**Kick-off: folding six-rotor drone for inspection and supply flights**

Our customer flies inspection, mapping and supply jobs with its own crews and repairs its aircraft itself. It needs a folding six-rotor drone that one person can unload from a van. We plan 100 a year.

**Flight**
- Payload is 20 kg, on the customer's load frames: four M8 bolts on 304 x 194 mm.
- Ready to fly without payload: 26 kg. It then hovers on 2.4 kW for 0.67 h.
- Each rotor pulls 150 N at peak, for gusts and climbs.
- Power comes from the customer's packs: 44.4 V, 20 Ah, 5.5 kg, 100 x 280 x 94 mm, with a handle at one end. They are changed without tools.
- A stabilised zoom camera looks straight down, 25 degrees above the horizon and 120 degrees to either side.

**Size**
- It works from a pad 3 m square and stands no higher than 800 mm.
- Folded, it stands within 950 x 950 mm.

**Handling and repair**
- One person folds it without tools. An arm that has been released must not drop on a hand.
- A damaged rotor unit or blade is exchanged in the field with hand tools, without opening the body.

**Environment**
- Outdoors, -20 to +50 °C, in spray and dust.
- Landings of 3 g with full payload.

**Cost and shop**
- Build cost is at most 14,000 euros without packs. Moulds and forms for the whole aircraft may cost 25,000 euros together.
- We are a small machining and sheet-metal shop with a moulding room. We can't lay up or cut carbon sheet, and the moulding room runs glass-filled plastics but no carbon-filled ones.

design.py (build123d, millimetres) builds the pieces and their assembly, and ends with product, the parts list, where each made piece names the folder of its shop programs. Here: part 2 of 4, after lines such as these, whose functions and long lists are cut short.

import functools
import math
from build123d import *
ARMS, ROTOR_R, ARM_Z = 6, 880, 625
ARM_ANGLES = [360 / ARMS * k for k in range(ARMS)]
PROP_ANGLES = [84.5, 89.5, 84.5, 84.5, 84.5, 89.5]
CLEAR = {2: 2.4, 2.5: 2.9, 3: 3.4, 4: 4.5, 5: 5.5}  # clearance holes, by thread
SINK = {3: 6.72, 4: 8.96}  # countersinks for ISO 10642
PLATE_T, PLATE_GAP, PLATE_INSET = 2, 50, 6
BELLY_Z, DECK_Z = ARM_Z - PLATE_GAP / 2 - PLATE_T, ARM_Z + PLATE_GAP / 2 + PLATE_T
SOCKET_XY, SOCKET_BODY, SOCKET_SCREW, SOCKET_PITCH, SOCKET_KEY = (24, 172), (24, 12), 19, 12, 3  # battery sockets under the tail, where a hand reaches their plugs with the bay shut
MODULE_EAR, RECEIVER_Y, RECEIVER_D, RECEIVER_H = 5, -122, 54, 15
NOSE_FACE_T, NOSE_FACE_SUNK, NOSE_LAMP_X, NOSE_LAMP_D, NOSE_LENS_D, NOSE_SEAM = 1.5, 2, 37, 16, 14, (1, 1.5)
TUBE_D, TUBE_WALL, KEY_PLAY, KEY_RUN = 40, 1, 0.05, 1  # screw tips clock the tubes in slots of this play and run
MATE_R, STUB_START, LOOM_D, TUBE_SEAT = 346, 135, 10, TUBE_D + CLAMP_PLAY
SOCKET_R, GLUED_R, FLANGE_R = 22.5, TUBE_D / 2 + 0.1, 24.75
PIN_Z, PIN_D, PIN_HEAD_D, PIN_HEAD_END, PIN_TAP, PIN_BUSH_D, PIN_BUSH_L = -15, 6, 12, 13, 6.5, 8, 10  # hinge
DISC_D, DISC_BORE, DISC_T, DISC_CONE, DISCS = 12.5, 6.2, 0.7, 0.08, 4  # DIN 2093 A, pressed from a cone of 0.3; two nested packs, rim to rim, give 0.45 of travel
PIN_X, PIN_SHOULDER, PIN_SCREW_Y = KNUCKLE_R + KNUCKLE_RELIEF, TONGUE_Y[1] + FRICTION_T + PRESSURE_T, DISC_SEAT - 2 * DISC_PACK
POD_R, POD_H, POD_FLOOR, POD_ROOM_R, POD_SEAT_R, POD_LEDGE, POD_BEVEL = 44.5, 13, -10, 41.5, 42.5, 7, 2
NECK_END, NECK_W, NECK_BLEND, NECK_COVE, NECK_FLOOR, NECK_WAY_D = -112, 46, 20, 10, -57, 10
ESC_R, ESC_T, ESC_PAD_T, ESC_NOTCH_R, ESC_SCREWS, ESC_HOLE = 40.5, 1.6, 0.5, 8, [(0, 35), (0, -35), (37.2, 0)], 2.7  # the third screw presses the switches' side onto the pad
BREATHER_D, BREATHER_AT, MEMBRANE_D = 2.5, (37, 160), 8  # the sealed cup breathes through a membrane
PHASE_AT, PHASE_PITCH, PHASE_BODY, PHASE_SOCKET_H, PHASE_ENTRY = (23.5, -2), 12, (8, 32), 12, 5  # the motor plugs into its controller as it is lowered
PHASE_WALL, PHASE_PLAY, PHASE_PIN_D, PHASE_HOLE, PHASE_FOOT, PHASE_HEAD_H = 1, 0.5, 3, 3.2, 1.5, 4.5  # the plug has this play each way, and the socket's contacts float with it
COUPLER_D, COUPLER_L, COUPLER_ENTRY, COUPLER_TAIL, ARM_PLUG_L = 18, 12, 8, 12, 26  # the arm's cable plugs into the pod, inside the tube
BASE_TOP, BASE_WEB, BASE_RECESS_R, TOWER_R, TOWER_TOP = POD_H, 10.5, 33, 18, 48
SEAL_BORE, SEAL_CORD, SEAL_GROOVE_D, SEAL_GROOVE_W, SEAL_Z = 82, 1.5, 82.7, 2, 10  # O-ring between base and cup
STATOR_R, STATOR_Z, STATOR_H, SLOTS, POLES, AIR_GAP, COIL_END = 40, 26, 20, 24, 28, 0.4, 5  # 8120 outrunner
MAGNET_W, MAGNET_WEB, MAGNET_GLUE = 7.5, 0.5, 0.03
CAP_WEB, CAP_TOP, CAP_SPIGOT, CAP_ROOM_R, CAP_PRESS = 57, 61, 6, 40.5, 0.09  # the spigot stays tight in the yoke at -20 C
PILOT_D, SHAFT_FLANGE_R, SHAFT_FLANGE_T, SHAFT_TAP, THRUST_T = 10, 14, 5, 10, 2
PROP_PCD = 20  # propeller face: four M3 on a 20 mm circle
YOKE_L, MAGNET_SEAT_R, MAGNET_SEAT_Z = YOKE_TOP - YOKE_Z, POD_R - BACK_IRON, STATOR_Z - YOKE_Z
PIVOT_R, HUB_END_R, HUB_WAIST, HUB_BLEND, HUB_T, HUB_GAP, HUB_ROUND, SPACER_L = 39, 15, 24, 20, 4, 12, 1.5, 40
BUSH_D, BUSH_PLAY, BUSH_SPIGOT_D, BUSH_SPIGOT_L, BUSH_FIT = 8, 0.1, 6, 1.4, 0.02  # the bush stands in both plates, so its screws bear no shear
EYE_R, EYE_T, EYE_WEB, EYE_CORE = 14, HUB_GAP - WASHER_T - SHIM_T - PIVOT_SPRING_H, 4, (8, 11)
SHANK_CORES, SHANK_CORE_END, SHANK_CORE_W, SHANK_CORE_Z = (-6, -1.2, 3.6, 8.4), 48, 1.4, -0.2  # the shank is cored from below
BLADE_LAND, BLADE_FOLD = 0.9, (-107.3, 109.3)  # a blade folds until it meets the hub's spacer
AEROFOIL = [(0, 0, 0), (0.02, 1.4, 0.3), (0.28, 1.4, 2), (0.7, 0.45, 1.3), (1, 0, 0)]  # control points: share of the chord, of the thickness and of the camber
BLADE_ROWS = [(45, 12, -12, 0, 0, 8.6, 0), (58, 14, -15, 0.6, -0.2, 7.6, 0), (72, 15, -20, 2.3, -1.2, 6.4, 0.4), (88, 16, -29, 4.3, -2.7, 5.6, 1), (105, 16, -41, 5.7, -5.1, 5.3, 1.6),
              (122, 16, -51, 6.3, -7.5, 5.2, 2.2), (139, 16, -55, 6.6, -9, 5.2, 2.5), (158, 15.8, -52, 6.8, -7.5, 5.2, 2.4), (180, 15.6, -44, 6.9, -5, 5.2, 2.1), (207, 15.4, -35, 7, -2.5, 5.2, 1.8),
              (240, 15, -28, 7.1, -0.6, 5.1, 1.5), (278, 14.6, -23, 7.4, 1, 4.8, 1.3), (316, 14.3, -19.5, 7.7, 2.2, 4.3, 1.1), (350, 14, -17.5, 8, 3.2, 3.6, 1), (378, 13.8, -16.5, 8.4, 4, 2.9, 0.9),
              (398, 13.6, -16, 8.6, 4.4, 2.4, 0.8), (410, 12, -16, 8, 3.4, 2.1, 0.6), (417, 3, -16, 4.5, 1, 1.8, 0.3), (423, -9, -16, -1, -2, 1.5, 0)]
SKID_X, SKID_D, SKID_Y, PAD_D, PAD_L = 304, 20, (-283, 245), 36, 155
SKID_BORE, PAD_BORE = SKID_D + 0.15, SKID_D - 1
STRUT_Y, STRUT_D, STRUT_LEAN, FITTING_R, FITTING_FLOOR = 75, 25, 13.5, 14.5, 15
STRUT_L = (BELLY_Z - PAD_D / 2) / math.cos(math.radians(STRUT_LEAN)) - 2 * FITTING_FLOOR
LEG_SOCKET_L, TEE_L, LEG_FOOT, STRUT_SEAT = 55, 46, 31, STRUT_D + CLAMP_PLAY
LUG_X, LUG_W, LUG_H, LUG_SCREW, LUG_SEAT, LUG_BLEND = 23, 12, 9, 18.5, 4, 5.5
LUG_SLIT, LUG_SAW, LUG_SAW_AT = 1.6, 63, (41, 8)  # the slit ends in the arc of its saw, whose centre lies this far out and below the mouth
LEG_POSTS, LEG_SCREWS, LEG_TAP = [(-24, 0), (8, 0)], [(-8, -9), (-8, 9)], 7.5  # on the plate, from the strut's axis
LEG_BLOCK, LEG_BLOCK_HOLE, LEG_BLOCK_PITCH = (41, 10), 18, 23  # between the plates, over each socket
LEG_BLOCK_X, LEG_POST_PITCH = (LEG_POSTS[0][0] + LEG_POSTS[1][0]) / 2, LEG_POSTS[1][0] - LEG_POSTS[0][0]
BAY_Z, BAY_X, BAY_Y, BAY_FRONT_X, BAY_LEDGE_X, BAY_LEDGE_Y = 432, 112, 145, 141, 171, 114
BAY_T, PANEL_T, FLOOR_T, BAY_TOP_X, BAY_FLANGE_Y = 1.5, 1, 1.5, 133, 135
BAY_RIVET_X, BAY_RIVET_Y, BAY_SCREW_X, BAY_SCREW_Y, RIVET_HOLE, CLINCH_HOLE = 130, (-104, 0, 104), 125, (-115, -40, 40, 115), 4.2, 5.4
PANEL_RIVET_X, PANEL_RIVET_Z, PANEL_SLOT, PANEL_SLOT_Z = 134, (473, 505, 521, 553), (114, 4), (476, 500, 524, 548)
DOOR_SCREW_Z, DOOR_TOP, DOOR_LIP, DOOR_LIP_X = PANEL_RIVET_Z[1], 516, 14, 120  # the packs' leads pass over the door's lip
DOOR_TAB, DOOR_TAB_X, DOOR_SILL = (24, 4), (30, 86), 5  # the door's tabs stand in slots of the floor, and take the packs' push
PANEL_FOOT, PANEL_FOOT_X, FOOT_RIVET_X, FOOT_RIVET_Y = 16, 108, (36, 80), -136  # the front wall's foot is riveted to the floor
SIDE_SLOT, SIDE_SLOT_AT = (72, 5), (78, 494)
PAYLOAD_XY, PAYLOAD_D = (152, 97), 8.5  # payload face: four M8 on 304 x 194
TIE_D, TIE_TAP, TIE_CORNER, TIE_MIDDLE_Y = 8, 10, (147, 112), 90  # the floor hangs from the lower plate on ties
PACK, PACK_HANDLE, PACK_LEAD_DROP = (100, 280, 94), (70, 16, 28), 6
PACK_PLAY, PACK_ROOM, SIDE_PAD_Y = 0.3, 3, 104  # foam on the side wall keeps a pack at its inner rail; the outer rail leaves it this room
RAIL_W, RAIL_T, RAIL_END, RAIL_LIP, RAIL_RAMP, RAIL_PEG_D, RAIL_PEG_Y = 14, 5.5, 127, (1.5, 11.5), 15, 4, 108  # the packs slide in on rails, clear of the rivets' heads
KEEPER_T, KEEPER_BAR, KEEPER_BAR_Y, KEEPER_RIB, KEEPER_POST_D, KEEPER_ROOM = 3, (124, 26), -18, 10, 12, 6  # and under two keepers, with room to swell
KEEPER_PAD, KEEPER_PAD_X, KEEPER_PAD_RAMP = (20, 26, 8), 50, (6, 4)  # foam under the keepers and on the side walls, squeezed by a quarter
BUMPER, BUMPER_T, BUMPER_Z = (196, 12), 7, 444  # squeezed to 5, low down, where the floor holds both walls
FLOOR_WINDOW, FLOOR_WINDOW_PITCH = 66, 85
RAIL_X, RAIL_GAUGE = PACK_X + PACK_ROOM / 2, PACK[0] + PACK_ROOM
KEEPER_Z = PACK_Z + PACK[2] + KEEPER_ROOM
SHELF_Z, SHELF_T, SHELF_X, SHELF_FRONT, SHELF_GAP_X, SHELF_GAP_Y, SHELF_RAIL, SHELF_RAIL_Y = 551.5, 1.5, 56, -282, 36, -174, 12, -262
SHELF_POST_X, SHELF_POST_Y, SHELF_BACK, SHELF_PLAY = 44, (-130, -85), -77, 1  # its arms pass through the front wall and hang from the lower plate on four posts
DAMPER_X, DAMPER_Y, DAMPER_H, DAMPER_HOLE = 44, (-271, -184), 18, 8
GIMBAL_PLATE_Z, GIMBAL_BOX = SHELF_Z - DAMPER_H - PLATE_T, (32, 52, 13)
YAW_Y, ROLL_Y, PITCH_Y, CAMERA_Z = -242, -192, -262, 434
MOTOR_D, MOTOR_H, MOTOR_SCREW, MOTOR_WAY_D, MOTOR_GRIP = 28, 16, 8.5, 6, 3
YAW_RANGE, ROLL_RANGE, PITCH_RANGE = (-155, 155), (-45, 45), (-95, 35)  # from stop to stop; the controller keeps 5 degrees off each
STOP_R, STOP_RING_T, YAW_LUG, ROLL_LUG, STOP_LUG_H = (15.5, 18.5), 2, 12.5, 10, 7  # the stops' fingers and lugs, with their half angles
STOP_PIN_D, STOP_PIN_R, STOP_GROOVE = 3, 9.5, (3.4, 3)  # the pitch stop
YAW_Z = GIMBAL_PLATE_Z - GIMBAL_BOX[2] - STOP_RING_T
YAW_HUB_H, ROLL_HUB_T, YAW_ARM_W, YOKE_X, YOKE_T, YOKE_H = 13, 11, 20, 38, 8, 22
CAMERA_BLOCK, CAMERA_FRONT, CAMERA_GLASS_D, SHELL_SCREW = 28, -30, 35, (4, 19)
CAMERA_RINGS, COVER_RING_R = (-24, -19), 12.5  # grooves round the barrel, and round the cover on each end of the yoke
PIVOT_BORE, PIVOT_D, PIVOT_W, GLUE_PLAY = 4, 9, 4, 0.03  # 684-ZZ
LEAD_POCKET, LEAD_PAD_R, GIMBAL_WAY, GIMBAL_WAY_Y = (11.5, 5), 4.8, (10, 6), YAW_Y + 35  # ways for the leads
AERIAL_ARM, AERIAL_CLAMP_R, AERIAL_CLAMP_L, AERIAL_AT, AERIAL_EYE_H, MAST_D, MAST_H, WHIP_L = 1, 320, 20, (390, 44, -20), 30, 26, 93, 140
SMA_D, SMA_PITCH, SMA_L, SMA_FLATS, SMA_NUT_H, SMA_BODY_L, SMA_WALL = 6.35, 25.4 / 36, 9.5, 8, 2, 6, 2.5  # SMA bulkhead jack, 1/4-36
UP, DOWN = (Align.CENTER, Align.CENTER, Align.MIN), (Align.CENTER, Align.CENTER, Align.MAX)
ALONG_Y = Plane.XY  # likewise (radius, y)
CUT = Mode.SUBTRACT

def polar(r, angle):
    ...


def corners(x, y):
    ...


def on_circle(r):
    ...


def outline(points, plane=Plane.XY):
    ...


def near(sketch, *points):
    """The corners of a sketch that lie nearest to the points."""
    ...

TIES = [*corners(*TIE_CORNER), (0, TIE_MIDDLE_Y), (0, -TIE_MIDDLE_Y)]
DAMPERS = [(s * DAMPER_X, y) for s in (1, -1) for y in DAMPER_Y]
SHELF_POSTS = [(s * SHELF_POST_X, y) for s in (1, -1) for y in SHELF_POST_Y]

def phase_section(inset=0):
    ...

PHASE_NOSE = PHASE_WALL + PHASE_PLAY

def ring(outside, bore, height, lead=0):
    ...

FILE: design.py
# ======== propellers
def hub_plan():
    with BuildSketch() as plan:
        Rectangle(2 * PIVOT_R, HUB_WAIST)
        with GridLocations(2 * PIVOT_R, 0, 2, 1):
            Circle(HUB_END_R)
        fillet(near(plan, *corners(PIVOT_R - HUB_END_R / 2, HUB_WAIST / 2)), HUB_BLEND)
    return plan.sketch


def make_lower_hub_plate():
    with BuildPart() as plate:
        extrude(hub_plan(), HUB_T)
        Cylinder((PILOT_D + 0.03) / 2, HUB_T, align=UP, mode=CUT)
        with Locations(*on_circle(PROP_PCD / 2)):
            Cylinder(CLEAR[3] / 2, HUB_T, align=UP, mode=CUT)
        with Locations(Rot(180, 0, 0)), GridLocations(2 * PIVOT_R, 0, 2, 1):
            CounterSinkHole(BUSH_SPIGOT_D / 2, SINK[4] / 2, counter_sink_angle=90)
    return plate.part


def make_upper_hub_plate():
    with BuildPart() as plate:
        extrude(hub_plan(), HUB_T)
        fillet(plate.faces().sort_by(Axis.Z)[-1].edges(), HUB_ROUND)
        with Locations((0, 0, HUB_T)):
            with Locations(*on_circle(PROP_PCD / 2)):
                CounterSinkHole(CLEAR[3] / 2, SINK[3] / 2, counter_sink_angle=90)
            with GridLocations(2 * PIVOT_R, 0, 2, 1):
                CounterSinkHole(BUSH_SPIGOT_D / 2, SINK[4] / 2, counter_sink_angle=90)
    return plate.part


def spacer_section():
    with BuildSketch(Plane.XZ) as section:
        RectangleRounded(SPACER_L, HUB_GAP, 1)
        SlotOverall(8.5, 5, mode=CUT)
        with GridLocations(25, HUB_GAP, 2, 2):
            SlotOverall(7, 4.5, rotation=90, mode=CUT)
    return section.sketch


def make_hub_spacer():
    with BuildPart() as spacer:
        extrude(spacer_section(), HUB_WAIST / 2, both=True)
        with Locations(*on_circle(PROP_PCD / 2)):
            Cylinder(CLEAR[3] / 2, HUB_GAP, mode=CUT)
    return spacer.part


BUSH_END, BUSH_SPIGOT_R = HUB_GAP / 2 + BUSH_SPIGOT_L, (BUSH_SPIGOT_D - BUSH_FIT) / 2
BUSH_HALF = [(BUSH_SPIGOT_R - 0.2, BUSH_END), (BUSH_SPIGOT_R, BUSH_END - 0.2), (BUSH_SPIGOT_R, HUB_GAP / 2), ((BUSH_D - BUSH_PLAY) / 2, HUB_GAP / 2)]


def make_blade_bush():
    with BuildPart() as bush:
        revolve(outline([(4 / 2, BUSH_END), *BUSH_HALF, *[(r, -z) for r, z in BUSH_HALF[::-1]], (4 / 2, -BUSH_END)], Plane.XZ), Axis.Z)  # tapped M4 right through
    return bush.part


def aerofoil(r, lead, trail, z_lead, z_trail, thick, camber):
    """A blade's section: two curves from edge to edge, with a narrow land at each edge where the mould parts."""
    top, bottom = ([Vector(r - PIVOT_R, lead + (trail - lead) * u, z_lead + (z_trail - z_lead) * u + camber * c + side * (BLADE_LAND + (thick - BLADE_LAND) * t) / 2)
                    for u, t, c in AEROFOIL] for side in (1, -1))
    with BuildLine() as section:
        Bezier(*top)
        Line(top[-1], bottom[-1])
        Bezier(*bottom[::-1])
        Line(bottom[0], top[0])
    return Face(section.wire())


@functools.cache
def make_blade_ccw():
    lean = EYE_T / 2 * math.tan(math.radians(3))
    eye = [(BUSH_D / 2 + 0.05, -EYE_T / 2), (EYE_R - lean, -EYE_T / 2), (EYE_R, -0.6), (EYE_R, 0.6), (EYE_R - lean, EYE_T / 2), (BUSH_D / 2 + 0.05, EYE_T / 2)]
    with BuildPart() as blade:
        loft([aerofoil(*row) for row in BLADE_ROWS])
        revolve(outline(eye, Plane.XZ), Axis.Z)
        with BuildSketch(Plane.XY.offset(SHANK_CORE_Z)):
            for y in SHANK_CORES:
                start = math.sqrt((EYE_R - 1) ** 2 - y ** 2)
                SlotCenterPoint(((start + SHANK_CORE_END) / 2, y), (SHANK_CORE_END, y), SHANK_CORE_W)
        extrude(amount=-EYE_T, taper=-3, mode=CUT)
        for s in (1, -1):  # the eye is cored to an even wall
            revolve(outline([(EYE_CORE[0], s * EYE_T / 2), (EYE_CORE[0] + 0.3, s * EYE_WEB / 2), (EYE_CORE[1] - 0.3, s * EYE_WEB / 2), (EYE_CORE[1], s * EYE_T / 2)], Plane.XZ), Axis.Z, mode=CUT)
    return blade.part


def make_blade_cw():
    """Neighbouring rotors have opposite hands, so that their torques cancel."""
    with BuildPart() as blade:
        add(mirror(make_blade_ccw(), Plane.XZ, mode=Mode.PRIVATE))
    return blade.part


# ======== landing gear
def fitting_plan():
    """A strut's socket with its pinch lug, seen along the strut."""
    with BuildSketch() as plan:
        Circle(FITTING_R - 0.1)
        Rectangle(LUG_X + 1, LUG_W, align=(Align.MIN, Align.CENTER))
        fillet(near(plan, (FITTING_R, LUG_W / 2), (FITTING_R, -LUG_W / 2)), LUG_BLEND)
    return plan.sketch


def fitting_side(length, foot):
    """A fitting from the side: its foot, the socket and the lug at the mouth."""
    mouth = [(FITTING_R, length - LUG_H - 6), (LUG_X, length - LUG_H + 1), (LUG_X, length), (-FITTING_R, length)]
    with BuildSketch(Plane.XZ) as side:
        Polygon(*foot, *mouth, align=None)
        fillet(near(side, mouth[0]), 6.5)
        fillet(near(side, mouth[1], mouth[2]), 2)
        if foot[0][0] < -FITTING_R or len(foot) > 2:
            fillet(near(side, foot[0]), 6.5)
        else:
            Circle(FITTING_R)
    return side.sketch


def fitting(length, side):
    with BuildPart() as part:
        extrude(side, FITTING_R, both=True)
        with BuildSketch(Plane.XY.offset(FITTING_FLOOR)):
            Rectangle(4 * LEG_FOOT, 4 * LEG_FOOT)
            add(fitting_plan(), mode=CUT)
        extrude(amount=length, mode=CUT)
        revolve(outline([(0, FITTING_FLOOR), (STRUT_SEAT / 2, FITTING_FLOOR), (STRUT_SEAT / 2, length - 0.5), (STRUT_SEAT / 2 + 0.5, length), (0, length)], Plane.XZ), Axis.Z, mode=CUT)
        with Locations((LUG_SAW_AT[0], 0, length - LUG_SAW_AT[1])):
            Cylinder(LUG_SAW / 2, LUG_SLIT, rotation=(90, 0, 0), mode=CUT)
        with Locations(Pos(LUG_SCREW, 0, length - LUG_H / 2) * Rot(-90, 0, 0)):
            Cylinder(3 / 2, FITTING_R, align=DOWN, mode=CUT)
            Cylinder(CLEAR[3] / 2, FITTING_R, align=UP, mode=CUT)
            with Locations((0, 0, LUG_SEAT)):
                Cylinder(6 / 2, FITTING_R, align=UP, mode=CUT)
    return part.part


def leg_socket_side():
    slope = math.tan(math.radians(STRUT_LEAN))
    return fitting_side(LEG_SOCKET_L, [(-FITTING_R, FITTING_FLOOR - 2), (-LEG_FOOT + 2, 5), (-LEG_FOOT + 2, (2 - LEG_FOOT) * slope), (FITTING_R, FITTING_R * slope)])


def tee_side():
    return fitting_side(TEE_L, [(-FITTING_R, 0), (FITTING_R, 0)])


def make_leg_socket():
    with BuildPart() as socket:
        add(fitting(LEG_SOCKET_L, leg_socket_side()))
        with Locations(Rot(0, -STRUT_LEAN, 0)), Locations(*LEG_POSTS, *LEG_SCREWS):
            Cylinder(4 / 2, LEG_TAP, align=UP, mode=CUT)
            Cylinder(3.3 / 2, LEG_TAP + 1.5, align=UP, mode=CUT)
    return socket.part


def make_leg_block():
    """It takes the leg's moment into both plates as shear"""
    with BuildPart() as block:
        Box(*LEG_BLOCK, PLATE_GAP)
        with GridLocations(LEG_POST_PITCH, 0, 2, 1):
            Cylinder(CLEAR[4] / 2, PLATE_GAP, mode=CUT)
        with BuildSketch(Plane.XZ), GridLocations(0, LEG_BLOCK_PITCH, 1, 2):
            Circle(LEG_BLOCK_HOLE / 2)
        extrude(amount=LEG_BLOCK[1], both=True, mode=CUT)
    return block.part


def make_skid_tee():
    with BuildPart() as tee:
        add(fitting(TEE_L, tee_side()))
        Cylinder(SKID_BORE / 2, 2 * FITTING_R, rotation=(90, 0, 0), mode=CUT)
        Cylinder(CLEAR[3] / 2, 2 * LUG_X, rotation=(0, 90, 0), mode=CUT)
    return tee.part


def make_leg_strut():
    return ring(STRUT_D, STRUT_D - 2 * TUBE_WALL, STRUT_L)


def make_skid_tube():
    with BuildPart() as tube:
        with BuildSketch(Plane.XZ.offset(-SKID_Y[1])):
            Circle(SKID_D / 2)
            Circle(SKID_D / 2 - TUBE_WALL, mode=CUT)
        extrude(amount=SKID_Y[1] - SKID_Y[0])
        with GridLocations(0, 2 * STRUT_Y, 1, 2):
            Cylinder(CLEAR[3] / 2, 2 * SKID_D, rotation=(0, 90, 0), mode=CUT)
    return tube.part


def make_skid_pad():
    return ring(PAD_D, PAD_BORE, PAD_L)


# ======== battery bay
def bent(points, t, plane):
    """The section of a bent sheet, from the corners of its middle line; the inside radius is one thickness."""
    with BuildSketch(plane) as section:
        with BuildLine():
            FilletPolyline(*points, radius=1.5 * t)
        trace(line_width=t)
    return section.sketch


FOOT_RIVETS, DOOR_TABS = [(s * x, FOOT_RIVET_Y) for s in (1, -1) for x in FOOT_RIVET_X], [s * x for s in (1, -1) for x in DOOR_TAB_X]


def make_bay_floor():
    with BuildPart() as floor:
        with BuildSketch() as plan:
            half = [(BAY_FRONT_X, -BAY_Y - PANEL_T), (BAY_LEDGE_X, -BAY_LEDGE_Y), (BAY_LEDGE_X, BAY_LEDGE_Y), (BAY_FRONT_X - DOOR_SILL, BAY_Y + PANEL_T + DOOR_SILL)]
            Polygon(*half, *[(-x, y) for x, y in half[::-1]], align=None)
            fillet(plan.vertices(), 4)
            with Locations(*corners(*PAYLOAD_XY)):
                Circle(PAYLOAD_D / 2, mode=CUT)
            with Locations(*[(s * BAY_RIVET_X, y) for s in (1, -1) for y in BAY_RIVET_Y], *FOOT_RIVETS):
                Circle(RIVET_HOLE / 2, mode=CUT)
            with Locations(*[(x, BAY_Y + PANEL_T / 2 - 0.2) for x in DOOR_TABS]):
                RectangleRounded(DOOR_TAB[0] + 1, PANEL_T + 0.8, 0.5, mode=CUT)
            with Locations(*TIES):
                Circle(CLEAR[4] / 2, mode=CUT)
            with GridLocations(2 * RAIL_X, 0, 2, 1):
                with GridLocations(RAIL_GAUGE - RAIL_W, 0, 2, 1):  # a rail's front peg locates it, and its rear peg floats in a slot
                    with Locations((0, -RAIL_PEG_Y)):
                        Circle(RAIL_PEG_D / 2 + 0.1, mode=CUT)
                    with Locations((0, RAIL_PEG_Y)):
                        SlotCenterToCenter(3, RAIL_PEG_D + 0.2, rotation=90, mode=CUT)
                with GridLocations(0, FLOOR_WINDOW_PITCH, 1, 3):
                    RectangleRounded(FLOOR_WINDOW, FLOOR_WINDOW, 10, mode=CUT)  # air for the packs
        extrude(amount=FLOOR_T)
    return floor.part


def make_bay_tie():
    length = BELLY_Z - BAY_Z
    with BuildPart() as tie:
        Cylinder(TIE_D / 2, length, align=UP)
        with Locations(Pos(Z=length), Rot(180, 0, 0)):
            Cylinder(4 / 2, TIE_TAP, align=DOWN, mode=CUT)
            Cylinder(3.3 / 2, TIE_TAP + 1.5, align=DOWN, mode=CUT)
    return tie.part


def make_pack_rail():
    """The pack's side lies at x = 0; floor and lip are ramped at both ends"""
    end, (lip_t, lip_h) = RAIL_END, RAIL_LIP
    with BuildPart() as rail:
        bed = [(end, 0), (end, 1), (end - RAIL_RAMP, RAIL_T)]
        extrude(outline([*bed, *[(-y, z) for y, z in bed[::-1]]], Plane.YZ.offset(-RAIL_W)), RAIL_W + PACK_PLAY + lip_t, dir=(1, 0, 0))
        lip = [(PACK_PLAY, end - RAIL_RAMP), (PACK_PLAY + lip_t - 0.8, end), (PACK_PLAY + lip_t, end)]
        extrude(outline([*lip, *[(x, -y) for x, y in lip[::-1]]]), lip_h, dir=(0, 0, 1))
        with Locations((-RAIL_W / 2, 0)), GridLocations(0, 2 * RAIL_PEG_Y, 1, 2):
            Cylinder(RAIL_PEG_D / 2, FLOOR_T, align=DOWN)
    return rail.part


def make_pack_keeper():
    """It keeps the packs down: its post stands over a middle tie and bears on the lower plate"""
    reach = KEEPER_BAR[0] / 2
    with BuildPart() as keeper:
        with BuildSketch(), Locations((0, KEEPER_BAR_Y)):
            RectangleRounded(*KEEPER_BAR, 2)
        extrude(amount=KEEPER_T)
        rib = [(-reach, KEEPER_T), (reach, KEEPER_T), (KEEPER_POST_D / 2, KEEPER_T + KEEPER_RIB), (-KEEPER_POST_D / 2, KEEPER_T + KEEPER_RIB)]
        extrude(outline(rib, Plane.XZ.offset(-KEEPER_BAR_Y)), KEEPER_T / 2, both=True)
        Box(KEEPER_POST_D - 4, -KEEPER_BAR_Y, KEEPER_T + KEEPER_RIB, align=(Align.CENTER, Align.MAX, Align.MIN))
        Cylinder(KEEPER_POST_D / 2, BELLY_Z - KEEPER_Z, align=UP)
        Cylinder(TIE_D / 2 + 0.1, BELLY_Z - KEEPER_Z, align=UP, mode=CUT)
    return keeper.part


def make_keeper_pad():
    """The pack slides under its ramps"""
    (width, length, height), (run, rise) = KEEPER_PAD, KEEPER_PAD_RAMP
    half = [(length / 2, 0), (length / 2, rise - height), (length / 2 - run, -height)]
    with BuildPart() as pad:
        extrude(outline([*[(-x, y) for x, y in half], *half[::-1]]), width)
    return pad.part


def make_battery_bumper():
    with BuildPart() as bumper:
        with BuildSketch():
            RectangleRounded(*BUMPER, 4)
        extrude(amount=BUMPER_T)
    return bumper.part


BAY_SIDE_CUT = 8  # the end flanges stop short of the long ones

def make_bay_side():
    x, low, high = BAY_X + BAY_T / 2, BAY_Z + BAY_T / 2, BELLY_Z - BAY_T / 2
    y = BAY_Y - BAY_T / 2
    with BuildPart() as side:
        extrude(bent([(BAY_FRONT_X, low), (x, low), (x, high), (BAY_TOP_X, high)], BAY_T, Plane.XZ), BAY_FLANGE_Y, both=True)
        extrude(bent([(BAY_FRONT_X, -y), (x, -y), (x, y), (BAY_FRONT_X, y)], BAY_T, Plane.XY.offset(BAY_Z + BAY_SIDE_CUT)), BELLY_Z - BAY_Z - 2 * BAY_SIDE_CUT, dir=(0, 0, 1))
        with Locations(*[(BAY_RIVET_X, v, low) for v in BAY_RIVET_Y]):
            Cylinder(RIVET_HOLE / 2, 2 * BAY_T, mode=CUT)
        with Locations(*[(BAY_SCREW_X, v, high) for v in BAY_SCREW_Y]):
            Cylinder(CLINCH_HOLE / 2, 2 * BAY_T, mode=CUT)
        with Locations(*[(PANEL_RIVET_X, 0, z) for z in PANEL_RIVET_Z]):
            Cylinder(RIVET_HOLE / 2, 3 * BAY_Y, rotation=(90, 0, 0), mode=CUT)
        with BuildSketch(Plane.YZ.offset(x)):
            with Locations((SIDE_SLOT_AT[0], SIDE_SLOT_AT[1]), (-SIDE_SLOT_AT[0], SIDE_SLOT_AT[1])):
                SlotOverall(*SIDE_SLOT, rotation=90)
        extrude(amount=BAY_T, both=True, mode=CUT)
    return side.part


PANEL_LOW, DOOR_HIGH = BAY_Z + 2 * PANEL_T, DOOR_TOP - 2 * PANEL_T  # where the bends of foot and lip begin


def panel_plan():
    """The front wall over its foot; the shelf's arms pass through the ends of its top vent."""
    inner, rail, outer = SHELF_GAP_X - SHELF_PLAY, SHELF_X - SHELF_T - SHELF_PLAY, SHELF_X + SHELF_PLAY
    vent, web, high = PANEL_SLOT_Z[-1], SHELF_Z + SHELF_T + SHELF_PLAY, SHELF_Z + SHELF_RAIL + SHELF_PLAY
    with BuildSketch() as plan:
        with Locations((0, PANEL_LOW)):
            RectangleRounded(2 * BAY_FRONT_X, BELLY_Z - 3.5 - PANEL_LOW, 2, align=(Align.CENTER, Align.MIN))
        with Locations(*[(0, z) for z in PANEL_SLOT_Z]):
            SlotOverall(*PANEL_SLOT, mode=CUT)
        with Locations(*[(s * PANEL_RIVET_X, z) for s in (1, -1) for z in PANEL_RIVET_Z]):
            Circle(RIVET_HOLE / 2, mode=CUT)
        for s in (1, -1):
            Polygon(*[(s * x, z) for x, z in ((inner, vent), (outer, vent), (outer, high), (rail, high), (rail, web), (inner, web))[::s]], align=None, mode=CUT)
    return plan.sketch


def make_bay_panel():
    """It lies with its inner face at z = 0; its foot points into the bay."""
    middle = BAY_Z + PANEL_T / 2
    with BuildPart() as panel:
        extrude(panel_plan(), PANEL_T)
        extrude(bent([(PANEL_LOW + 2, PANEL_T / 2), (middle, PANEL_T / 2), (middle, -PANEL_FOOT)], PANEL_T, Plane.YZ), PANEL_FOOT_X, both=True)
        with Locations(*[(x, middle, -BAY_Y - y) for x, y in FOOT_RIVETS]):
            Cylinder(RIVET_HOLE / 2, 2 * PANEL_T, rotation=(90, 0, 0), mode=CUT)
    return panel.part


def door_plan():
    """The door under its lip, with its tabs."""
    with BuildSketch() as plan:
        with Locations((0, BAY_Z)):
            RectangleRounded(2 * BAY_FRONT_X, DOOR_HIGH - BAY_Z, 2, align=(Align.CENTER, Align.MIN))
        with Locations(*[(x, BAY_Z - DOOR_TAB[1]) for x in DOOR_TABS]):
            Rectangle(*DOOR_TAB, align=(Align.CENTER, Align.MIN))
        fillet(plan.vertices().group_by(Axis.Y)[0], 2)
        with Locations((PANEL_RIVET_X, DOOR_SCREW_Z), (-PANEL_RIVET_X, DOOR_SCREW_Z)):
            Circle(RIVET_HOLE / 2, mode=CUT)
    return plan.sketch


def make_bay_door():
    """A tailboard: it is stood in the floor's slots, swung up against the packs and held by two thumb screws; its lip points outward"""
    middle = DOOR_TOP - PANEL_T / 2
    with BuildPart() as door:
        extrude(door_plan(), PANEL_T)
        extrude(bent([(DOOR_HIGH - 2, PANEL_T / 2), (middle, PANEL_T / 2), (middle, DOOR_LIP)], PANEL_T, Plane.YZ), DOOR_LIP_X, both=True)
    return door.part


# ======== gimbal
SHELF_DROP = BELLY_Z - SHELF_Z - SHELF_T
SHELF_ARROW = [(0, -252), (11, -236), (4, -236), (4, -203), (-4, -203), (-4, -236), (-11, -236)]


def shelf_plan():
    """The flat of the shelf between its bends."""
    x = SHELF_X - 2 * SHELF_T
    half = [(x, SHELF_FRONT), (x, SHELF_BACK), (SHELF_GAP_X, SHELF_BACK), (SHELF_GAP_X, SHELF_GAP_Y)]
    with BuildSketch() as plan:
        Polygon(*half, *[(-u, v) for u, v in half[::-1]], align=None)
        fillet(near(plan, *[(s * u, v) for s in (1, -1) for u, v in (half[0], *half[2:])]), 6)
        Polygon(*SHELF_ARROW, align=None, mode=CUT)
        with Locations(*DAMPERS):
            Circle(DAMPER_HOLE / 2, mode=CUT)
        with Locations(*SHELF_POSTS):
            Circle(CLEAR[4] / 2, mode=CUT)
    return plan.sketch


def make_gimbal_shelf():
    t, x = SHELF_T, SHELF_X - SHELF_T / 2
    with BuildPart() as shelf:
        extrude(shelf_plan(), t)
        for s in (1, -1):
            extrude(bent([(s * (x - 4), t / 2), (s * x, t / 2), (s * x, SHELF_RAIL)], t, Plane.XZ.offset(-SHELF_BACK)), SHELF_BACK - SHELF_RAIL_Y, dir=(0, -1, 0))
    return shelf.part


def make_gimbal_plate():
    middle = sum(DAMPER_Y) / 2
    with BuildPart() as plate:
        with BuildSketch() as plan:
            with Locations((0, middle)):
                RectangleRounded(2 * DAMPER_X + 20, DAMPER_Y[1] - DAMPER_Y[0] + 20, 10)
                with GridLocations(2 * DAMPER_X + 50, 0, 2, 1):
                    Circle(36, mode=CUT)
            with Locations(*DAMPERS):
                Circle(DAMPER_HOLE / 2, mode=CUT)
            with Locations((0, GIMBAL_WAY_Y)):
                Circle(GIMBAL_WAY[0] / 2, mode=CUT)
            with Locations((MOTOR_SCREW, YAW_Y), (-MOTOR_SCREW, YAW_Y)):
                Circle(CLEAR[2.5] / 2, mode=CUT)
        extrude(amount=PLATE_T)
    return plate.part


def motor_holes(length):
    """What a gimbal motor's face asks of the piece it is screwed to, which lies at +z."""
    with BuildPart() as holes:
        with GridLocations(2 * MOTOR_SCREW, 0, 2, 1):
            Cylinder(CLEAR[2.5] / 2, MOTOR_GRIP, align=UP)
            with Locations((0, 0, MOTOR_GRIP)):
                Cylinder(5.2 / 2, length - MOTOR_GRIP, align=UP)
    return holes.part


def cable_way(points, d):
    with BuildPart() as way:
        with BuildLine() as path:
            FilletPolyline(*points, radius=5)
        with BuildSketch(Plane(origin=path.line @ 0, z_dir=path.line % 0)):
            Circle(d / 2)
        sweep()
    return way.part


def stop_sector(middle, half, plane):
    """The section of a stop's finger or lug, beside a motor."""
    with BuildSketch(plane) as sector:
        Circle(STOP_R[1])
        Circle(STOP_R[0], mode=CUT)
        Polygon((0, 0), polar(2 * STOP_R[1], middle - half), polar(2 * STOP_R[1], middle + half), align=None, mode=Mode.INTERSECT)
    return sector.sketch


def make_yaw_stop():
    """Clamped under the controller; its finger hangs beside the motor"""
    with BuildPart() as stop:
        with BuildSketch():
            Circle(MOTOR_D / 2 + 1)
            with Locations((0, -MOTOR_D / 2)):
                RectangleRounded(12, 2 * (STOP_R[1] - MOTOR_D / 2) + 1, 2)
            Circle(MOTOR_WAY_D / 2 + 3, mode=CUT)
            with GridLocations(2 * MOTOR_SCREW, 0, 2, 1):
                Circle(CLEAR[2.5] / 2, mode=CUT)
        extrude(amount=STOP_RING_T)
        extrude(stop_sector(-90, 180 - YAW_RANGE[1] - YAW_LUG, Plane.XY), MOTOR_H - 1, dir=(0, 0, -1))
    return stop.part


YAW_ARM_AT, YOKE_AT = (0, YAW_Y, YAW_Z - MOTOR_H), (0, PITCH_Y, CAMERA_Z)
ROLL_REACH, ROLL_DROP, YOKE_BACK = ROLL_Y - YAW_Y, CAMERA_Z - YAW_ARM_AT[2], ROLL_Y - MOTOR_H - PITCH_Y
YAW_WAY = [(0, 0, 1), (0, 0, -7), (0, 16, -7), (0, ROLL_REACH + 6, -22), (0, ROLL_REACH + 6, ROLL_DROP), (0, ROLL_REACH - 1, ROLL_DROP)]
YOKE_WAY = [(0, YOKE_BACK + 2, 0), (0, YOKE_BACK - 4, 0), (20, YOKE_BACK - 4, 0), (YOKE_X + 4, 26, 0), (YOKE_X + 4, 0, 0), (YOKE_X - 2, 0, 0)]


def make_yaw_arm():
    back = ROLL_REACH + ROLL_HUB_T
    with BuildPart() as arm:
        with BuildSketch(Plane.YZ) as side:
            Polygon((0, -YAW_HUB_H + 0.5), (15, -YAW_HUB_H + 0.5), (ROLL_REACH + 0.5, -27), (ROLL_REACH + 0.5, ROLL_DROP), (back - 0.5, ROLL_DROP), (back - 0.5, -17), (17, -1), (0, -1), align=None)
            fillet(near(side, (back, -17)), 12)
            fillet(near(side, (ROLL_REACH, -27), (15, -YAW_HUB_H), (17, -1)), 5)
        extrude(amount=YAW_ARM_W / 2, both=True)
        chamfer([e for f in arm.faces().filter_by(Axis.X) for e in f.edges()], 2)
        Cylinder(MOTOR_D / 2 + 0.5, YAW_HUB_H, align=DOWN)
        with Locations((0, ROLL_REACH, ROLL_DROP)):
            Cylinder(MOTOR_D / 2 + 3, ROLL_HUB_T, rotation=(-90, 0, 0), align=UP)
            add(motor_holes(ROLL_HUB_T), rotation=(-90, 0, 0), mode=CUT)
            Cylinder(LEAD_POCKET[0] / 2, LEAD_POCKET[1], rotation=(-90, 0, 0), align=UP, mode=CUT)
        extrude(stop_sector(90, YAW_LUG, Plane.XY.offset(-3)), STOP_LUG_H + 3, dir=(0, 0, 1))
        extrude(stop_sector(90, ROLL_LUG, Plane.XZ.offset(-ROLL_REACH - 1).shift_origin((0, ROLL_REACH + 1, ROLL_DROP))), MOTOR_H - 1, dir=(0, -1, 0))
        add(motor_holes(YAW_HUB_H), rotation=(180, 0, 0), mode=CUT)
        add(cable_way(YAW_WAY, MOTOR_WAY_D), mode=CUT)
    return arm.part


def make_roll_yoke():
    x, y = YOKE_X + YOKE_T / 2, YOKE_BACK - YOKE_T / 2
    with BuildPart() as yoke:
        with BuildSketch():
            with BuildLine():
                FilletPolyline((-x, 0), (-x, 26), (-20, y), (20, y), (x, 26), (x, 0), radius=12)
            trace(line_width=YOKE_T - 0.4)
        extrude(amount=YOKE_H / 2, both=True)
        with Locations((0, y, 0)):
            Cylinder(MOTOR_D / 2 + 1, YOKE_T, rotation=(90, 0, 0))
        with Locations((x, 0, 0), (-x, 0, 0)):
            Cylinder(MOTOR_D / 2 + 1, YOKE_T, rotation=(0, 90, 0))
        for end in ROLL_RANGE:
            extrude(stop_sector(90 + end + math.copysign(2 * ROLL_LUG, end), ROLL_LUG, Plane.XZ.offset(2 - YOKE_BACK)), STOP_LUG_H + 2, dir=(0, 1, 0))
        with Locations(Pos(0, YOKE_BACK, 0) * Rot(90, 0, 90), Pos(YOKE_X, 0, 0) * Rot(0, 90, 0)):
            add(motor_holes(YOKE_T), mode=CUT)
        with Locations((YOKE_X, 0, 0)):
            Cylinder(LEAD_POCKET[0] / 2, LEAD_POCKET[1], rotation=(0, 90, 0), align=UP, mode=CUT)
        with BuildSketch(Plane.YZ.offset(YOKE_X + YOKE_T), Plane.YZ.offset(-YOKE_X - YOKE_T)):
            Circle(COVER_RING_R + 0.4)
            Circle(COVER_RING_R - 0.4, mode=CUT)
        extrude(amount=0.5, both=True, mode=CUT)
        with Locations((-x, 0, 0)):
            Cylinder((PIVOT_BORE + GLUE_PLAY) / 2, YOKE_T, rotation=(0, 90, 0), mode=CUT)
        with Locations((-x, 0, STOP_PIN_R)):
            Cylinder(STOP_PIN_D / 2 + 0.08, YOKE_T, rotation=(0, 90, 0), mode=CUT)  # glued in as printed
        add(cable_way(YOKE_WAY, MOTOR_WAY_D - 1), mode=CUT)
    return yoke.part


CAMERA_BOSS = YOKE_X - MOTOR_H
SHELL_SCREWS = [(SHELL_SCREW[0], s * SHELL_SCREW[1]) for s in (1, -1)]


@functools.cache
def camera_shell():
    """Both shells as one body, about the pitch axis."""
    with BuildPart() as shell:
        with BuildSketch() as half:
            with BuildLine():
                Polyline((20, -15), (20, CAMERA_FRONT + 1), (19, CAMERA_FRONT), (0, CAMERA_FRONT), (0, 37), (12, 37))
                Spline((12, 37), (22, 27), (25, 8), (23.5, -7), (20, -15))
            make_face()
        revolve(axis=Axis.Y)
        for y in CAMERA_RINGS:
            revolve(outline([(19.4, y), (19.4, y + 1), (21, y + 1), (21, y)], ALONG_Y), Axis.Y, mode=CUT)
        with BuildSketch(Plane.YZ.offset(0.5 - YOKE_X)):
            Circle(MOTOR_D / 2)
        extrude(amount=YOKE_X - 0.5 + CAMERA_BOSS)
        with Locations((CAMERA_BOSS, 0, 0)):
            Cylinder(MOTOR_D / 2 + 0.6, 10, rotation=(0, 90, 0), align=UP, mode=CUT)
        room = [(0, CAMERA_FRONT), (CAMERA_GLASS_D / 2 - 1, CAMERA_FRONT), (CAMERA_GLASS_D / 2 - 1, CAMERA_FRONT + 1.4), (CAMERA_GLASS_D / 2 + 0.15, CAMERA_FRONT + 1.4),
                (CAMERA_GLASS_D / 2 + 0.15, CAMERA_FRONT + 3.1), (CAMERA_BLOCK / 2 + 0.2, CAMERA_FRONT + 3.1), (CAMERA_BLOCK / 2 + 0.2, 0), (0, 0)]
        revolve(outline(room, ALONG_Y), Axis.Y, mode=CUT)
        with Locations((0, 10, 0)):
            Box(CAMERA_BLOCK + 0.4, 32.2, CAMERA_BLOCK + 0.4, mode=CUT)
    return shell.part


def make_motor_shell():
    with BuildPart() as shell:
        add(camera_shell())
        split(bisect_by=Plane.YZ)
        with Locations(Pos(CAMERA_BOSS, 0, 0) * Rot(0, -90, 0)):
            add(motor_holes(10), mode=CUT)
            Cylinder(MOTOR_WAY_D / 2, 10, align=UP, mode=CUT)
        with BuildSketch(Plane.YZ), Locations(*SHELL_SCREWS):
            Circle(1.7 / 2)
        extrude(amount=8, mode=CUT)
    return shell.part


def make_pivot_shell():
    with BuildPart() as shell:
        add(camera_shell())
        split(bisect_by=Plane.YZ, keep=Keep.BOTTOM)
        with Locations(Pos(0.5 - YOKE_X, 0, 0) * Rot(0, 90, 0)):
            Cylinder((PIVOT_D + GLUE_PLAY) / 2, PIVOT_W, align=UP, mode=CUT)
            Cylinder(PIVOT_D / 2 - 1, YOKE_X, align=UP, mode=CUT)
        play = math.degrees((STOP_GROOVE[0] - STOP_PIN_D) / 2 / STOP_PIN_R)
        with BuildSketch(Plane.YZ.offset(0.5 - YOKE_X)):  # the stop pin runs in it
            with BuildLine(mode=Mode.PRIVATE) as run:
                CenterArc((0, 0), STOP_PIN_R, 90 + PITCH_RANGE[0] + play, PITCH_RANGE[1] - PITCH_RANGE[0] - 2 * play)
            SlotArc(run.wire(), STOP_GROOVE[0])
        extrude(amount=STOP_GROOVE[1], mode=CUT)
        for d, start in ((2.5, 0), (4.8, -3)):
            with BuildSketch(Plane.YZ.offset(start)), Locations(*SHELL_SCREWS):
                Circle(d / 2)
            extrude(amount=-20, mode=CUT)
    return shell.part


# ======== aerials
AERIAL_REACH, AERIAL_BEAM_Z = AERIAL_AT[0] - AERIAL_CLAMP_R, AERIAL_AT[2] - AERIAL_EYE_H / 2
AERIAL_SEAT_R, AERIAL_WALL, AERIAL_PINCH, AERIAL_LUG = SOCKET_R + 0.1, 4, -30, (15, 14)
AERIAL_BEAM, AERIAL_WAY_D = (22, AERIAL_EYE_H - 2), 14  # the coaxial leads run inside the beam


def make_aerial_bracket():
    """Clamped on the inner joint half, it passes the sleeve; short and deep, it rings above the blades' 140 Hz. The aerials can't stand on the sleeve, which turns"""
    _, y, z = AERIAL_AT
    (width, height), outside = AERIAL_BEAM, AERIAL_SEAT_R + AERIAL_WALL
    with BuildPart() as bracket:
        with BuildSketch(Plane.YZ):
            Circle(outside)
            with Locations((y, AERIAL_BEAM_Z)):
                RectangleRounded(width, height, 4)
            Polygon(polar(outside - 0.5, -65), (y - width / 2 + 1.5, AERIAL_BEAM_Z - height / 2 + 1.5), (y + width / 2 - 1.5, AERIAL_BEAM_Z + height / 2 - 1.5), polar(outside - 0.5, 30), align=None)
            with Locations((AERIAL_PINCH + 2, 0)):
                RectangleRounded(*AERIAL_LUG, 2)
            Circle(AERIAL_SEAT_R, mode=CUT)
            with Locations((AERIAL_PINCH, 0)):
                Rectangle(24, 2, mode=CUT)
        extrude(amount=AERIAL_CLAMP_L / 2, both=True)
        with Locations(*[Rot(0, a, 0) * Pos(Z=AERIAL_CLAMP_L / 2) for a in (90, -90)]):
            Cone(AERIAL_SEAT_R, AERIAL_SEAT_R + 0.6, 0.6, align=DOWN, mode=CUT)  # lead-in
        with BuildSketch(Plane.YZ), Locations((y, AERIAL_BEAM_Z)):
            RectangleRounded(width, height, 4)
        extrude(amount=AERIAL_REACH)
        with Locations((AERIAL_REACH, y, z)):
            Cylinder(MAST_D / 2, AERIAL_EYE_H, align=DOWN)
            Cylinder(SMA_D / 2 + 0.15, AERIAL_EYE_H, align=DOWN, mode=CUT)
        with Locations((AERIAL_REACH - 5, y, AERIAL_BEAM_Z)):  # the jacks go in here, and their flats lie between its walls
            Box(20, SMA_FLATS + 0.4, AERIAL_EYE_H - 2 * SMA_WALL, align=(Align.MIN, Align.CENTER, Align.CENTER), mode=CUT)
        with Locations((AERIAL_REACH - 4, y, AERIAL_BEAM_Z)):
            Cylinder(AERIAL_WAY_D / 2, AERIAL_REACH + AERIAL_CLAMP_L, rotation=(0, 90, 0), align=DOWN, mode=CUT)
        with Locations((0, AERIAL_PINCH, 0)):
            Cylinder(CLEAR[3] / 2, AERIAL_LUG[1], mode=CUT)
    return bracket.part


# ======== bought parts
def screw(d, length, head):
    """head: the half section of the head, from the shank's edge to the axis."""
    tip = 0.12 * d
    with BuildPart() as part:
        revolve(outline([(0, -length), (d / 2 - tip, -length), (d / 2, tip - length), *head], Plane.XZ), Axis.Z)
        top = head[-1][1]
        with BuildSketch(Plane.XY.offset(top)):
            RegularPolygon(0.31 * d, 6, major_radius=False)
        extrude(amount=-0.35 * d, mode=CUT)
    return part.part


def make_cap_screw(d, length):
    r = {2: 3.8, 2.5: 4.5, 3: 5.5, 4: 7}[d] / 2
    return screw(d, length, [(d / 2, 0), (r, 0), (r, 0.9 * d), (r - 0.1 * d, d), (0, d)])


def make_button_screw(d, length):
    r, k = 0.95 * d, 0.55 * d
    return screw(d, length, [(d / 2, 0), (r, 0), (r, 0.15 * k), (0.9 * r, 0.4 * k), (0.41 * r, k), (0, k)])


def make_sunk_screw(d, length):
    return screw(d, length, [(d / 2, (d - SINK[d]) / 2), (SINK[d] / 2, 0), (0, 0)])


def make_set_screw(d, length):
    return screw(d, length, [(d / 2, 0), (0, 0)])


def make_tapping_screw(d, length):
    with BuildPart() as part:
        revolve(outline([(0, -length), (0.1 * d, -length), (d / 2, 0.8 * d - length), (d / 2, 0), (0.95 * d, 0), (0.95 * d, 0.48 * d), (0.63 * d, 0.83 * d), (0, 0.83 * d)], Plane.XZ), Axis.Z)
    return part.part


def make_thumb_screw():
    with BuildPart() as part:
        revolve(outline([(0, -6), (1.2, -6), (1.5, -5.7), (1.5, 0), (3, 0), (3, 5), (6, 5), (6, 7.5), (0, 7.5)], Plane.XZ), Axis.Z)
    return part.part


def make_lock_nut(d):
    flats, body, height = {3: (5.5, 2.4, 4), 4: (7, 3.2, 5)}[d]
    with BuildPart() as nut:
        with BuildSketch():
            RegularPolygon(flats / 2, 6, major_radius=False)
        extrude(amount=body)
        Cylinder(0.46 * flats, height, align=UP)
        Cylinder(d / 2, height, align=UP, mode=CUT)
    return nut.part


def make_clinch_nut(d):
    body, height, shank = {3: (6.3, 1.5, 4.2), 4: (7.9, 2, 5.4)}[d]
    with BuildPart() as nut:
        Cylinder(body / 2, height, align=UP)
        Cylinder(shank / 2, 0.9, align=DOWN)
        Cylinder(d / 2, 3 * height, mode=CUT)
    return nut.part


def make_rivet(grip):
    """A 4 mm solid rivet as set."""
    with BuildPart() as rivet:
        with BuildSketch(Plane.XZ):
            with BuildLine():
                Polyline((3.5, 0), (2, 0), (2, -grip), (3.5, -grip))
                RadiusArc((3.5, -grip), (0, -grip - 2.4), 3.75)
                Line((0, -grip - 2.4), (0, 2.4))
                RadiusArc((0, 2.4), (3.5, 0), 3.75)
            make_face()
        revolve(axis=Axis.Z)
    return rivet.part


def make_standoff(d, length, stud=0):
    flats, depth = {3: 5.5, 4: 7}[d], min(2.5 * d, length - 1)
    with BuildPart() as post:
        with BuildSketch():
            RegularPolygon(flats / 2, 6, major_radius=False)
        extrude(amount=length)
        with Locations((0, 0, length)):
            Cylinder(d / 2, depth, align=DOWN, mode=CUT)
        if stud:
            Cylinder(d / 2, stud, align=DOWN)
        else:
            Cylinder(d / 2, depth, align=UP, mode=CUT)
    return post.part


def make_dowel(d, length):
    with BuildPart() as pin:
        Cylinder(d / 2, length, align=UP)
        chamfer(pin.edges().filter_by(GeomType.CIRCLE), 0.1 * d)
    return pin.part


def make_o_ring():
    with BuildPart() as o_ring:
        Torus((SEAL_BORE + SEAL_CORD) / 2, SEAL_CORD / 2)
    return o_ring.part


def make_disc_spring():
    inner, outer = DISC_BORE / 2, DISC_D / 2
    with BuildPart() as spring:
        revolve(outline([(outer, 0), (outer, DISC_T), (inner, DISC_T + DISC_CONE), (inner, DISC_CONE)], Plane.XZ), Axis.Z)
    return spring.part


def make_wave_washer(outside, bore, t, height):
    """Three waves, at its working height."""
    wave, turns = (height - t) / 2, [math.radians(10 * i) for i in range(36)]
    rims = [Edge.make_spline([(d / 2 * math.cos(a), d / 2 * math.sin(a), wave + wave * math.cos(3 * a)) for a in turns], periodic=True) for d in (bore, outside)]
    with BuildPart() as washer:
        extrude(Face.make_surface_from_curves(*rims), amount=t, dir=(0, 0, 1))
    return washer.part


def make_membrane():
    with BuildPart() as patch:
        Cylinder(MEMBRANE_D / 2, 0.3, align=UP)
    return patch.part


def make_grommet(hole, way, panel=PLATE_T, lip=2):
    r, bore = hole / 2, way / 2
    with BuildPart() as grommet:
        revolve(outline([(bore, -1.5), (r + lip, -1.5), (r + lip, 0), (r, 0), (r, panel), (r + lip, panel), (r + lip, panel + 1.5), (bore, panel + 1.5)], Plane.XZ), Axis.Z)
    return grommet.part


def make_cable_bush():
    """It grips an arm's cable, so that folding doesn't pull at its plugs; it is slit, and goes on from the side."""
    r, bore, flange, length = TUBE_D / 2 - TUBE_WALL + 0.15, LOOM_D / 2, TUBE_D / 2 - 0.25, 8
    with BuildPart() as bush:
        revolve(outline([(bore, -1.5), (flange, -1.5), (flange, 0), (r, 0), (r, length - 1), (r - 0.6, length), (r - 1.5, length), (r - 1.5, 2), (bore + 1.5, 2), (bore + 1.5, length),
                         (bore, length)], Plane.XZ), Axis.Z)
        with Locations((0, 0, -1.5)):
            Box(TUBE_D, 0.3, length + 1.5, align=(Align.MIN, Align.CENTER, Align.MIN), mode=CUT)
    return bush.part


def make_pod_socket():
    """Its tail is potted in the stem; the plug comes from +z."""
    tail, r = NECK_WAY_D / 2 - 0.05, COUPLER_D / 2
    with BuildPart() as socket:
        revolve(outline([(0, -COUPLER_TAIL), (tail, -COUPLER_TAIL), (tail, 0), (r, 0), (r, COUPLER_L), (r - 1.5, COUPLER_L), (r - 1.5, COUPLER_L - COUPLER_ENTRY),
                         (0, COUPLER_L - COUPLER_ENTRY)], Plane.XZ), Axis.Z)
        with Locations((r - 1.5, 0, COUPLER_L)):
            Box(2, 2, COUPLER_ENTRY, align=DOWN)  # key
    return socket.part


def make_arm_plug():
    r = COUPLER_D / 2
    with BuildPart() as plug:
        revolve(outline([(0, -COUPLER_ENTRY), (r - 1.5, -COUPLER_ENTRY), (r - 1.5, 0), (r, 0), (r, ARM_PLUG_L - 8), (LOOM_D / 2 + 1, ARM_PLUG_L), (0, ARM_PLUG_L)], Plane.XZ), Axis.Z)
        with Locations((r - 1.5, 0)):
            Box(2.2, 2.2, COUPLER_ENTRY, align=DOWN, mode=CUT)
    return plug.part


def make_phase_socket():
    """It stands on the collars of its three pins, which are soldered through the board."""
    with BuildPart() as socket:
        extrude(Pos(Z=PHASE_FOOT) * phase_section(), PHASE_SOCKET_H - PHASE_FOOT)
        extrude(Pos(Z=PHASE_SOCKET_H) * phase_section(PHASE_WALL), -PHASE_ENTRY - 1, mode=CUT)
        chamfer(socket.faces().sort_by(Axis.Z)[-1].inner_wires()[0].edges(), 0.5)
        with GridLocations(0, PHASE_PITCH, 1, 3):
            Cylinder(PHASE_PIN_D / 2 + 0.5, PHASE_FOOT, align=UP)
            Cylinder(PHASE_PIN_D / 2, ESC_T + 0.8, align=DOWN)
    return socket.part


def make_phase_plug():
    """Its head lies on the motor's base at z = 0, and the winding's leads leave it sideways."""
    mouth = POD_FLOOR + ESC_PAD_T + ESC_T + PHASE_SOCKET_H - BASE_TOP
    with BuildPart() as plug:
        extrude(phase_section(PHASE_NOSE), mouth - PHASE_ENTRY)
        chamfer(plug.faces().sort_by(Axis.Z)[0].edges(), 0.8)
        with BuildSketch():
            RectangleRounded(PHASE_BODY[0] - 2 * PHASE_WALL, PHASE_BODY[1], 1)
        extrude(amount=PHASE_HEAD_H)
    return plug.part


@functools.cache
def make_stator_core():
    with BuildPart() as core:
        with BuildSketch(Plane.XY.offset(STATOR_Z)):
            Circle(STATOR_R)
            Circle(STATOR_R - 1.5, mode=CUT)
            with PolarLocations(STATOR_R, SLOTS, start_angle=180 / SLOTS):
                Rectangle(6, 2, mode=CUT)
            with PolarLocations(STATOR_R - 9, SLOTS):
                Rectangle(16, 3.6)
            Circle(TOWER_R + 6)
            Circle(TOWER_R, mode=CUT)
        extrude(amount=STATOR_H)
    return core.part


def make_stator_winding():
    inner, outer = TOWER_R + 7, STATOR_R - 2
    with BuildPart() as winding:
        with BuildSketch(Plane.XY.offset(STATOR_Z - COIL_END)), PolarLocations(0, SLOTS):
            Polygon((inner, -2.9), (outer, -4.4), (outer, 4.4), (inner, 2.9), align=None)
        extrude(amount=STATOR_H + 2 * COIL_END)
        with BuildSketch(Plane.XY.offset(STATOR_Z - COIL_END - 1)):  # the links from coil to coil
            Circle(outer - 2)
            Circle(outer - 6, mode=CUT)
        extrude(amount=2)
        add(make_stator_core(), mode=CUT)
    return winding.part


def make_magnet_ring():
    """Arc magnets, so that the air gap is even across each pole"""
    face, back = STATOR_R + AIR_GAP, MAGNET_SEAT_R - MAGNET_GLUE
    with BuildPart() as magnets:
        with BuildSketch(Plane.XY.offset(STATOR_Z)):
            Circle(back)
            Circle(back - MAGNET_WEB, mode=CUT)
            with PolarLocations(face, POLES):
                Rectangle(2 * (back - face), MAGNET_W)
            Circle(back, mode=Mode.INTERSECT)
            Circle(face, mode=CUT)
        extrude(amount=STATOR_H)
    return magnets.part


def port_pitch(size, ports):
    return min(14, (size[0] - 8) / ports)


def make_module(size, ports, ears=True, fan=False):
    """A cased electronic unit, with a row of plain sockets in each long side."""
    length, width, height = size
    with BuildPart() as case:
        with BuildSketch():
            RectangleRounded(length, width, 4)
        extrude(amount=height)
        chamfer(case.faces().sort_by(Axis.Z)[-1].edges(), 1.5)
        with Locations((0, 0, height / 2)), GridLocations(port_pitch(size, ports), width, ports, 2):
            Box(min(10, port_pitch(size, ports) - 1.5), 10, 5, mode=CUT)
        if fan:
            with BuildSketch(Plane.XY.offset(height)), PolarLocations(12, 8):
                SlotOverall(12, 4.5, rotation=30)
            extrude(amount=-6, mode=CUT)
        if ears:
            with BuildSketch():
                SlotCenterToCenter(length + 2 * MODULE_EAR, 9)
                with GridLocations(length + 2 * MODULE_EAR, 0, 2, 1):
                    Circle(CLEAR[2] / 2, mode=CUT)
            extrude(amount=2)
    return case.part


def make_receiver():
    with BuildPart() as puck:
        Cylinder(RECEIVER_D / 2, RECEIVER_H, align=UP)
        fillet(puck.edges().sort_by(Axis.Z)[-1], 6)
    return puck.part


def keyed_section(inset):
    """A battery connector's mouth: the corners at its minus pole are bevelled."""
    with BuildSketch() as section:
        Rectangle(SOCKET_BODY[0] - 2 * inset, SOCKET_BODY[1] - 2 * inset)
        chamfer(section.vertices().group_by(Axis.X)[-1], SOCKET_KEY)
        fillet(section.vertices().group_by(Axis.X)[0], 1)
    return section.sketch


def make_battery_socket():
    with BuildPart() as socket:
        with BuildSketch():
            RectangleRounded(2 * SOCKET_SCREW + 8, SOCKET_BODY[1] + 4, 3)
            with GridLocations(2 * SOCKET_SCREW, 0, 2, 1):
                Circle(CLEAR[3] / 2, mode=CUT)
        extrude(amount=2)
        with BuildSketch():
            RectangleRounded(*SOCKET_BODY, 2)
        extrude(amount=12, both=True)
        extrude(Pos(Z=-12) * keyed_section(1.5), 10, mode=CUT)
    return socket.part


def make_battery_plug():
    with BuildPart() as plug:
        extrude(keyed_section(1.485), 9)  # a little tight in its socket
        with BuildSketch():
            RectangleRounded(*SOCKET_BODY, 2)
        extrude(amount=-18)
    return plug.part


def make_battery_pack():
    with BuildPart() as pack:
        Box(*PACK, align=UP)
        fillet(pack.edges().filter_by(Axis.Y), 4)
        width, depth, height = PACK_HANDLE
        with BuildSketch(Plane.XZ.offset(-PACK[1] / 2)), Locations((0, PACK[2])):
            RectangleRounded(width, 2 * height, 8)
            RectangleRounded(width - 12, 2 * height - 12, 4, mode=CUT)
        extrude(amount=depth)
    return pack.part


def make_damper():
    r, top = DAMPER_HOLE / 2, DAMPER_H + SHELF_T
    with BuildPart() as ball:
        with BuildSketch(Plane.XZ):
            with BuildLine():
                Polyline((6, 1.5), (6, 0), (r, 0), (r, -PLATE_T), (6, -PLATE_T), (6, -PLATE_T - 1.5), (2, -PLATE_T - 1.5), (2, top + 1.5), (6, top + 1.5), (6, top), (r, top),
                         (r, DAMPER_H), (6, DAMPER_H), (6, DAMPER_H - 1.5))
                ThreePointArc((6, DAMPER_H - 1.5), (8.5, DAMPER_H / 2), (6, 1.5))
            make_face()
        revolve(axis=Axis.Z)
    return ball.part


def make_gimbal_controller():
    with BuildPart() as box:
        with BuildSketch():
            RectangleRounded(*GIMBAL_BOX[:2], 4)
            with GridLocations(2 * MOTOR_SCREW, 0, 2, 1):
                Circle(CLEAR[2.5] / 2, mode=CUT)
        extrude(amount=GIMBAL_BOX[2])
        Cylinder(MOTOR_WAY_D / 2, 6, align=UP, mode=CUT)
        with Locations((0, -GIMBAL_BOX[1] / 2, GIMBAL_BOX[2] / 2)):
            Box(14, 4, 4, mode=CUT)  # service socket
    return box.part


def make_gimbal_stator():
    with BuildPart() as stator:
        revolve(outline([(4, 0), (MOTOR_D / 2, 0), (MOTOR_D / 2, 4.5), (10.5, 4.5), (10.5, 11), (4, 11)], Plane.XZ), Axis.Z)
        with GridLocations(2 * MOTOR_SCREW, 0, 2, 1):
            Cylinder(2.5 / 2, 4, align=UP, mode=CUT)
    return stator.part


def make_gimbal_rotor():
    r = MOTOR_WAY_D / 2
    with BuildPart() as rotor:
        revolve(outline([(r, 0.5), (3.98, 0.5), (3.98, 11.02), (11, 11.02), (11, 5), (MOTOR_D / 2, 5), (MOTOR_D / 2, MOTOR_H), (r, MOTOR_H)], Plane.XZ), Axis.Z)
        with Locations((0, 0, MOTOR_H)), GridLocations(2 * MOTOR_SCREW, 0, 2, 1):
            Cylinder(2.5 / 2, 4, align=DOWN, mode=CUT)
    return rotor.part


def make_zoom_camera():
    with BuildPart() as camera:
        with Locations((0, 10, 0)):
            Box(CAMERA_BLOCK, 32, CAMERA_BLOCK)
        Cylinder(CAMERA_BLOCK / 2 - 0.5, -CAMERA_FRONT - 4, rotation=(90, 0, 0), align=UP)
    return camera.part


def make_camera_window():
    with BuildPart() as glass:
        Cylinder(CAMERA_GLASS_D / 2, 1.5, align=UP)
    return glass.part


def make_nose_camera():
    with BuildPart() as camera:
        Box(19, 19, 14, align=DOWN)
        revolve(outline([(0, 0), (NOSE_LENS_D / 2, 0), (NOSE_LENS_D / 2, 14), (5, 14), (4, 13), (0, 13.6)], Plane.XZ), Axis.Z)
    return camera.part


def make_nose_lamp():
    r = NOSE_LAMP_D / 2
    with BuildPart() as lamp:
        revolve(outline([(0, -14), (r + 2, -14), (r + 2, 0), (r, 0), (r, 2.5), (r - 1, 2.5), (2.5, -2), (0, -1)], Plane.XZ), Axis.Z)
    return lamp.part


def make_sma_jack():
    """Its flange bears on the wall at z = 0."""
    with BuildPart() as jack:
        with BuildSketch():
            RegularPolygon(SMA_FLATS / 2, 6, major_radius=False)
        extrude(amount=-2)
        Cylinder(4 / 2, SMA_BODY_L, align=DOWN)
        Cylinder(SMA_D / 2, SMA_L, align=UP)
        with Locations((0, 0, SMA_L)):
            Cylinder(4.6 / 2, 1.9, align=DOWN, mode=CUT)
    return jack.part


def make_sma_nut():
    with BuildPart() as nut:
        with BuildSketch():
            RegularPolygon(SMA_FLATS / 2, 6, major_radius=False)
            Circle(SMA_D / 2, mode=CUT)
        extrude(amount=SMA_NUT_H)
    return nut.part


SMA_PLUG = [(0, SMA_L - SMA_WALL + 1), (SMA_D / 2, SMA_L - SMA_WALL + 1), (SMA_D / 2, SMA_NUT_H + 0.3), (5.2, SMA_NUT_H + 0.3), (5.2, 0)]  # in an aerial's foot, which covers the nut


def make_mast():
    top = MAST_D / 2 - 1
    with BuildPart() as mast:
        revolve(outline([*SMA_PLUG, (MAST_D / 2, 0), (MAST_D / 2, MAST_H / 4), (top, MAST_H - 1.5), (top - 1.5, MAST_H), (0, MAST_H)], Plane.XZ), Axis.Z)
        with BuildSketch(Plane.XY.offset(MAST_H)):  # the seam of its cap
            Circle(top - 2.5)
            Circle(top - 3.3, mode=CUT)
        extrude(amount=-0.6, mode=CUT)
    return mast.part


def make_whip():
    with BuildPart() as whip:
        revolve(outline([*SMA_PLUG, (8, 0), (8, 12), (4.5, 15), (2.5, WHIP_L - 1), (1.5, WHIP_L), (0, WHIP_L)], Plane.XZ), Axis.Z)
    return whip.part


if __name__ == "__main__":
    FLIP, TO_X, TO_Y = Rot(180, 0, 0), Rot(0, 90, 0), Rot(-90, 0, 0)  # a piece's +z turned down, to +x, to +y
    FROM_X, FROM_Y = Rot(0, -90, 0), Rot(90, 0, 0)
    arms = [Rot(0, 0, a) * Pos(0, 0, ARM_Z) for a in ARM_ANGLES]

    folds = [arm * Pos(MATE_R, 0, 0) for arm in arms]
    pods = [arm * Pos(ROTOR_R, 0, 0) for arm in arms]
    rotors = [pod * Rot(0, 0, a) for pod, a in zip(pods, PROP_ANGLES)]
    hubs = [rotor * Pos(0, 0, CAP_TOP) for rotor in rotors]
    pivots = [hub * Rot(0, 0, a) * Pos(PIVOT_R, 0, HUB_T + HUB_GAP / 2) for hub in hubs for a in (0, 180)]
    hinges = [fold * Pos(PIN_X, 0, PIN_Z) * TO_Y for fold in folds]
    sides = [Rot(0, 0, 0), Rot(0, 0, 180)]
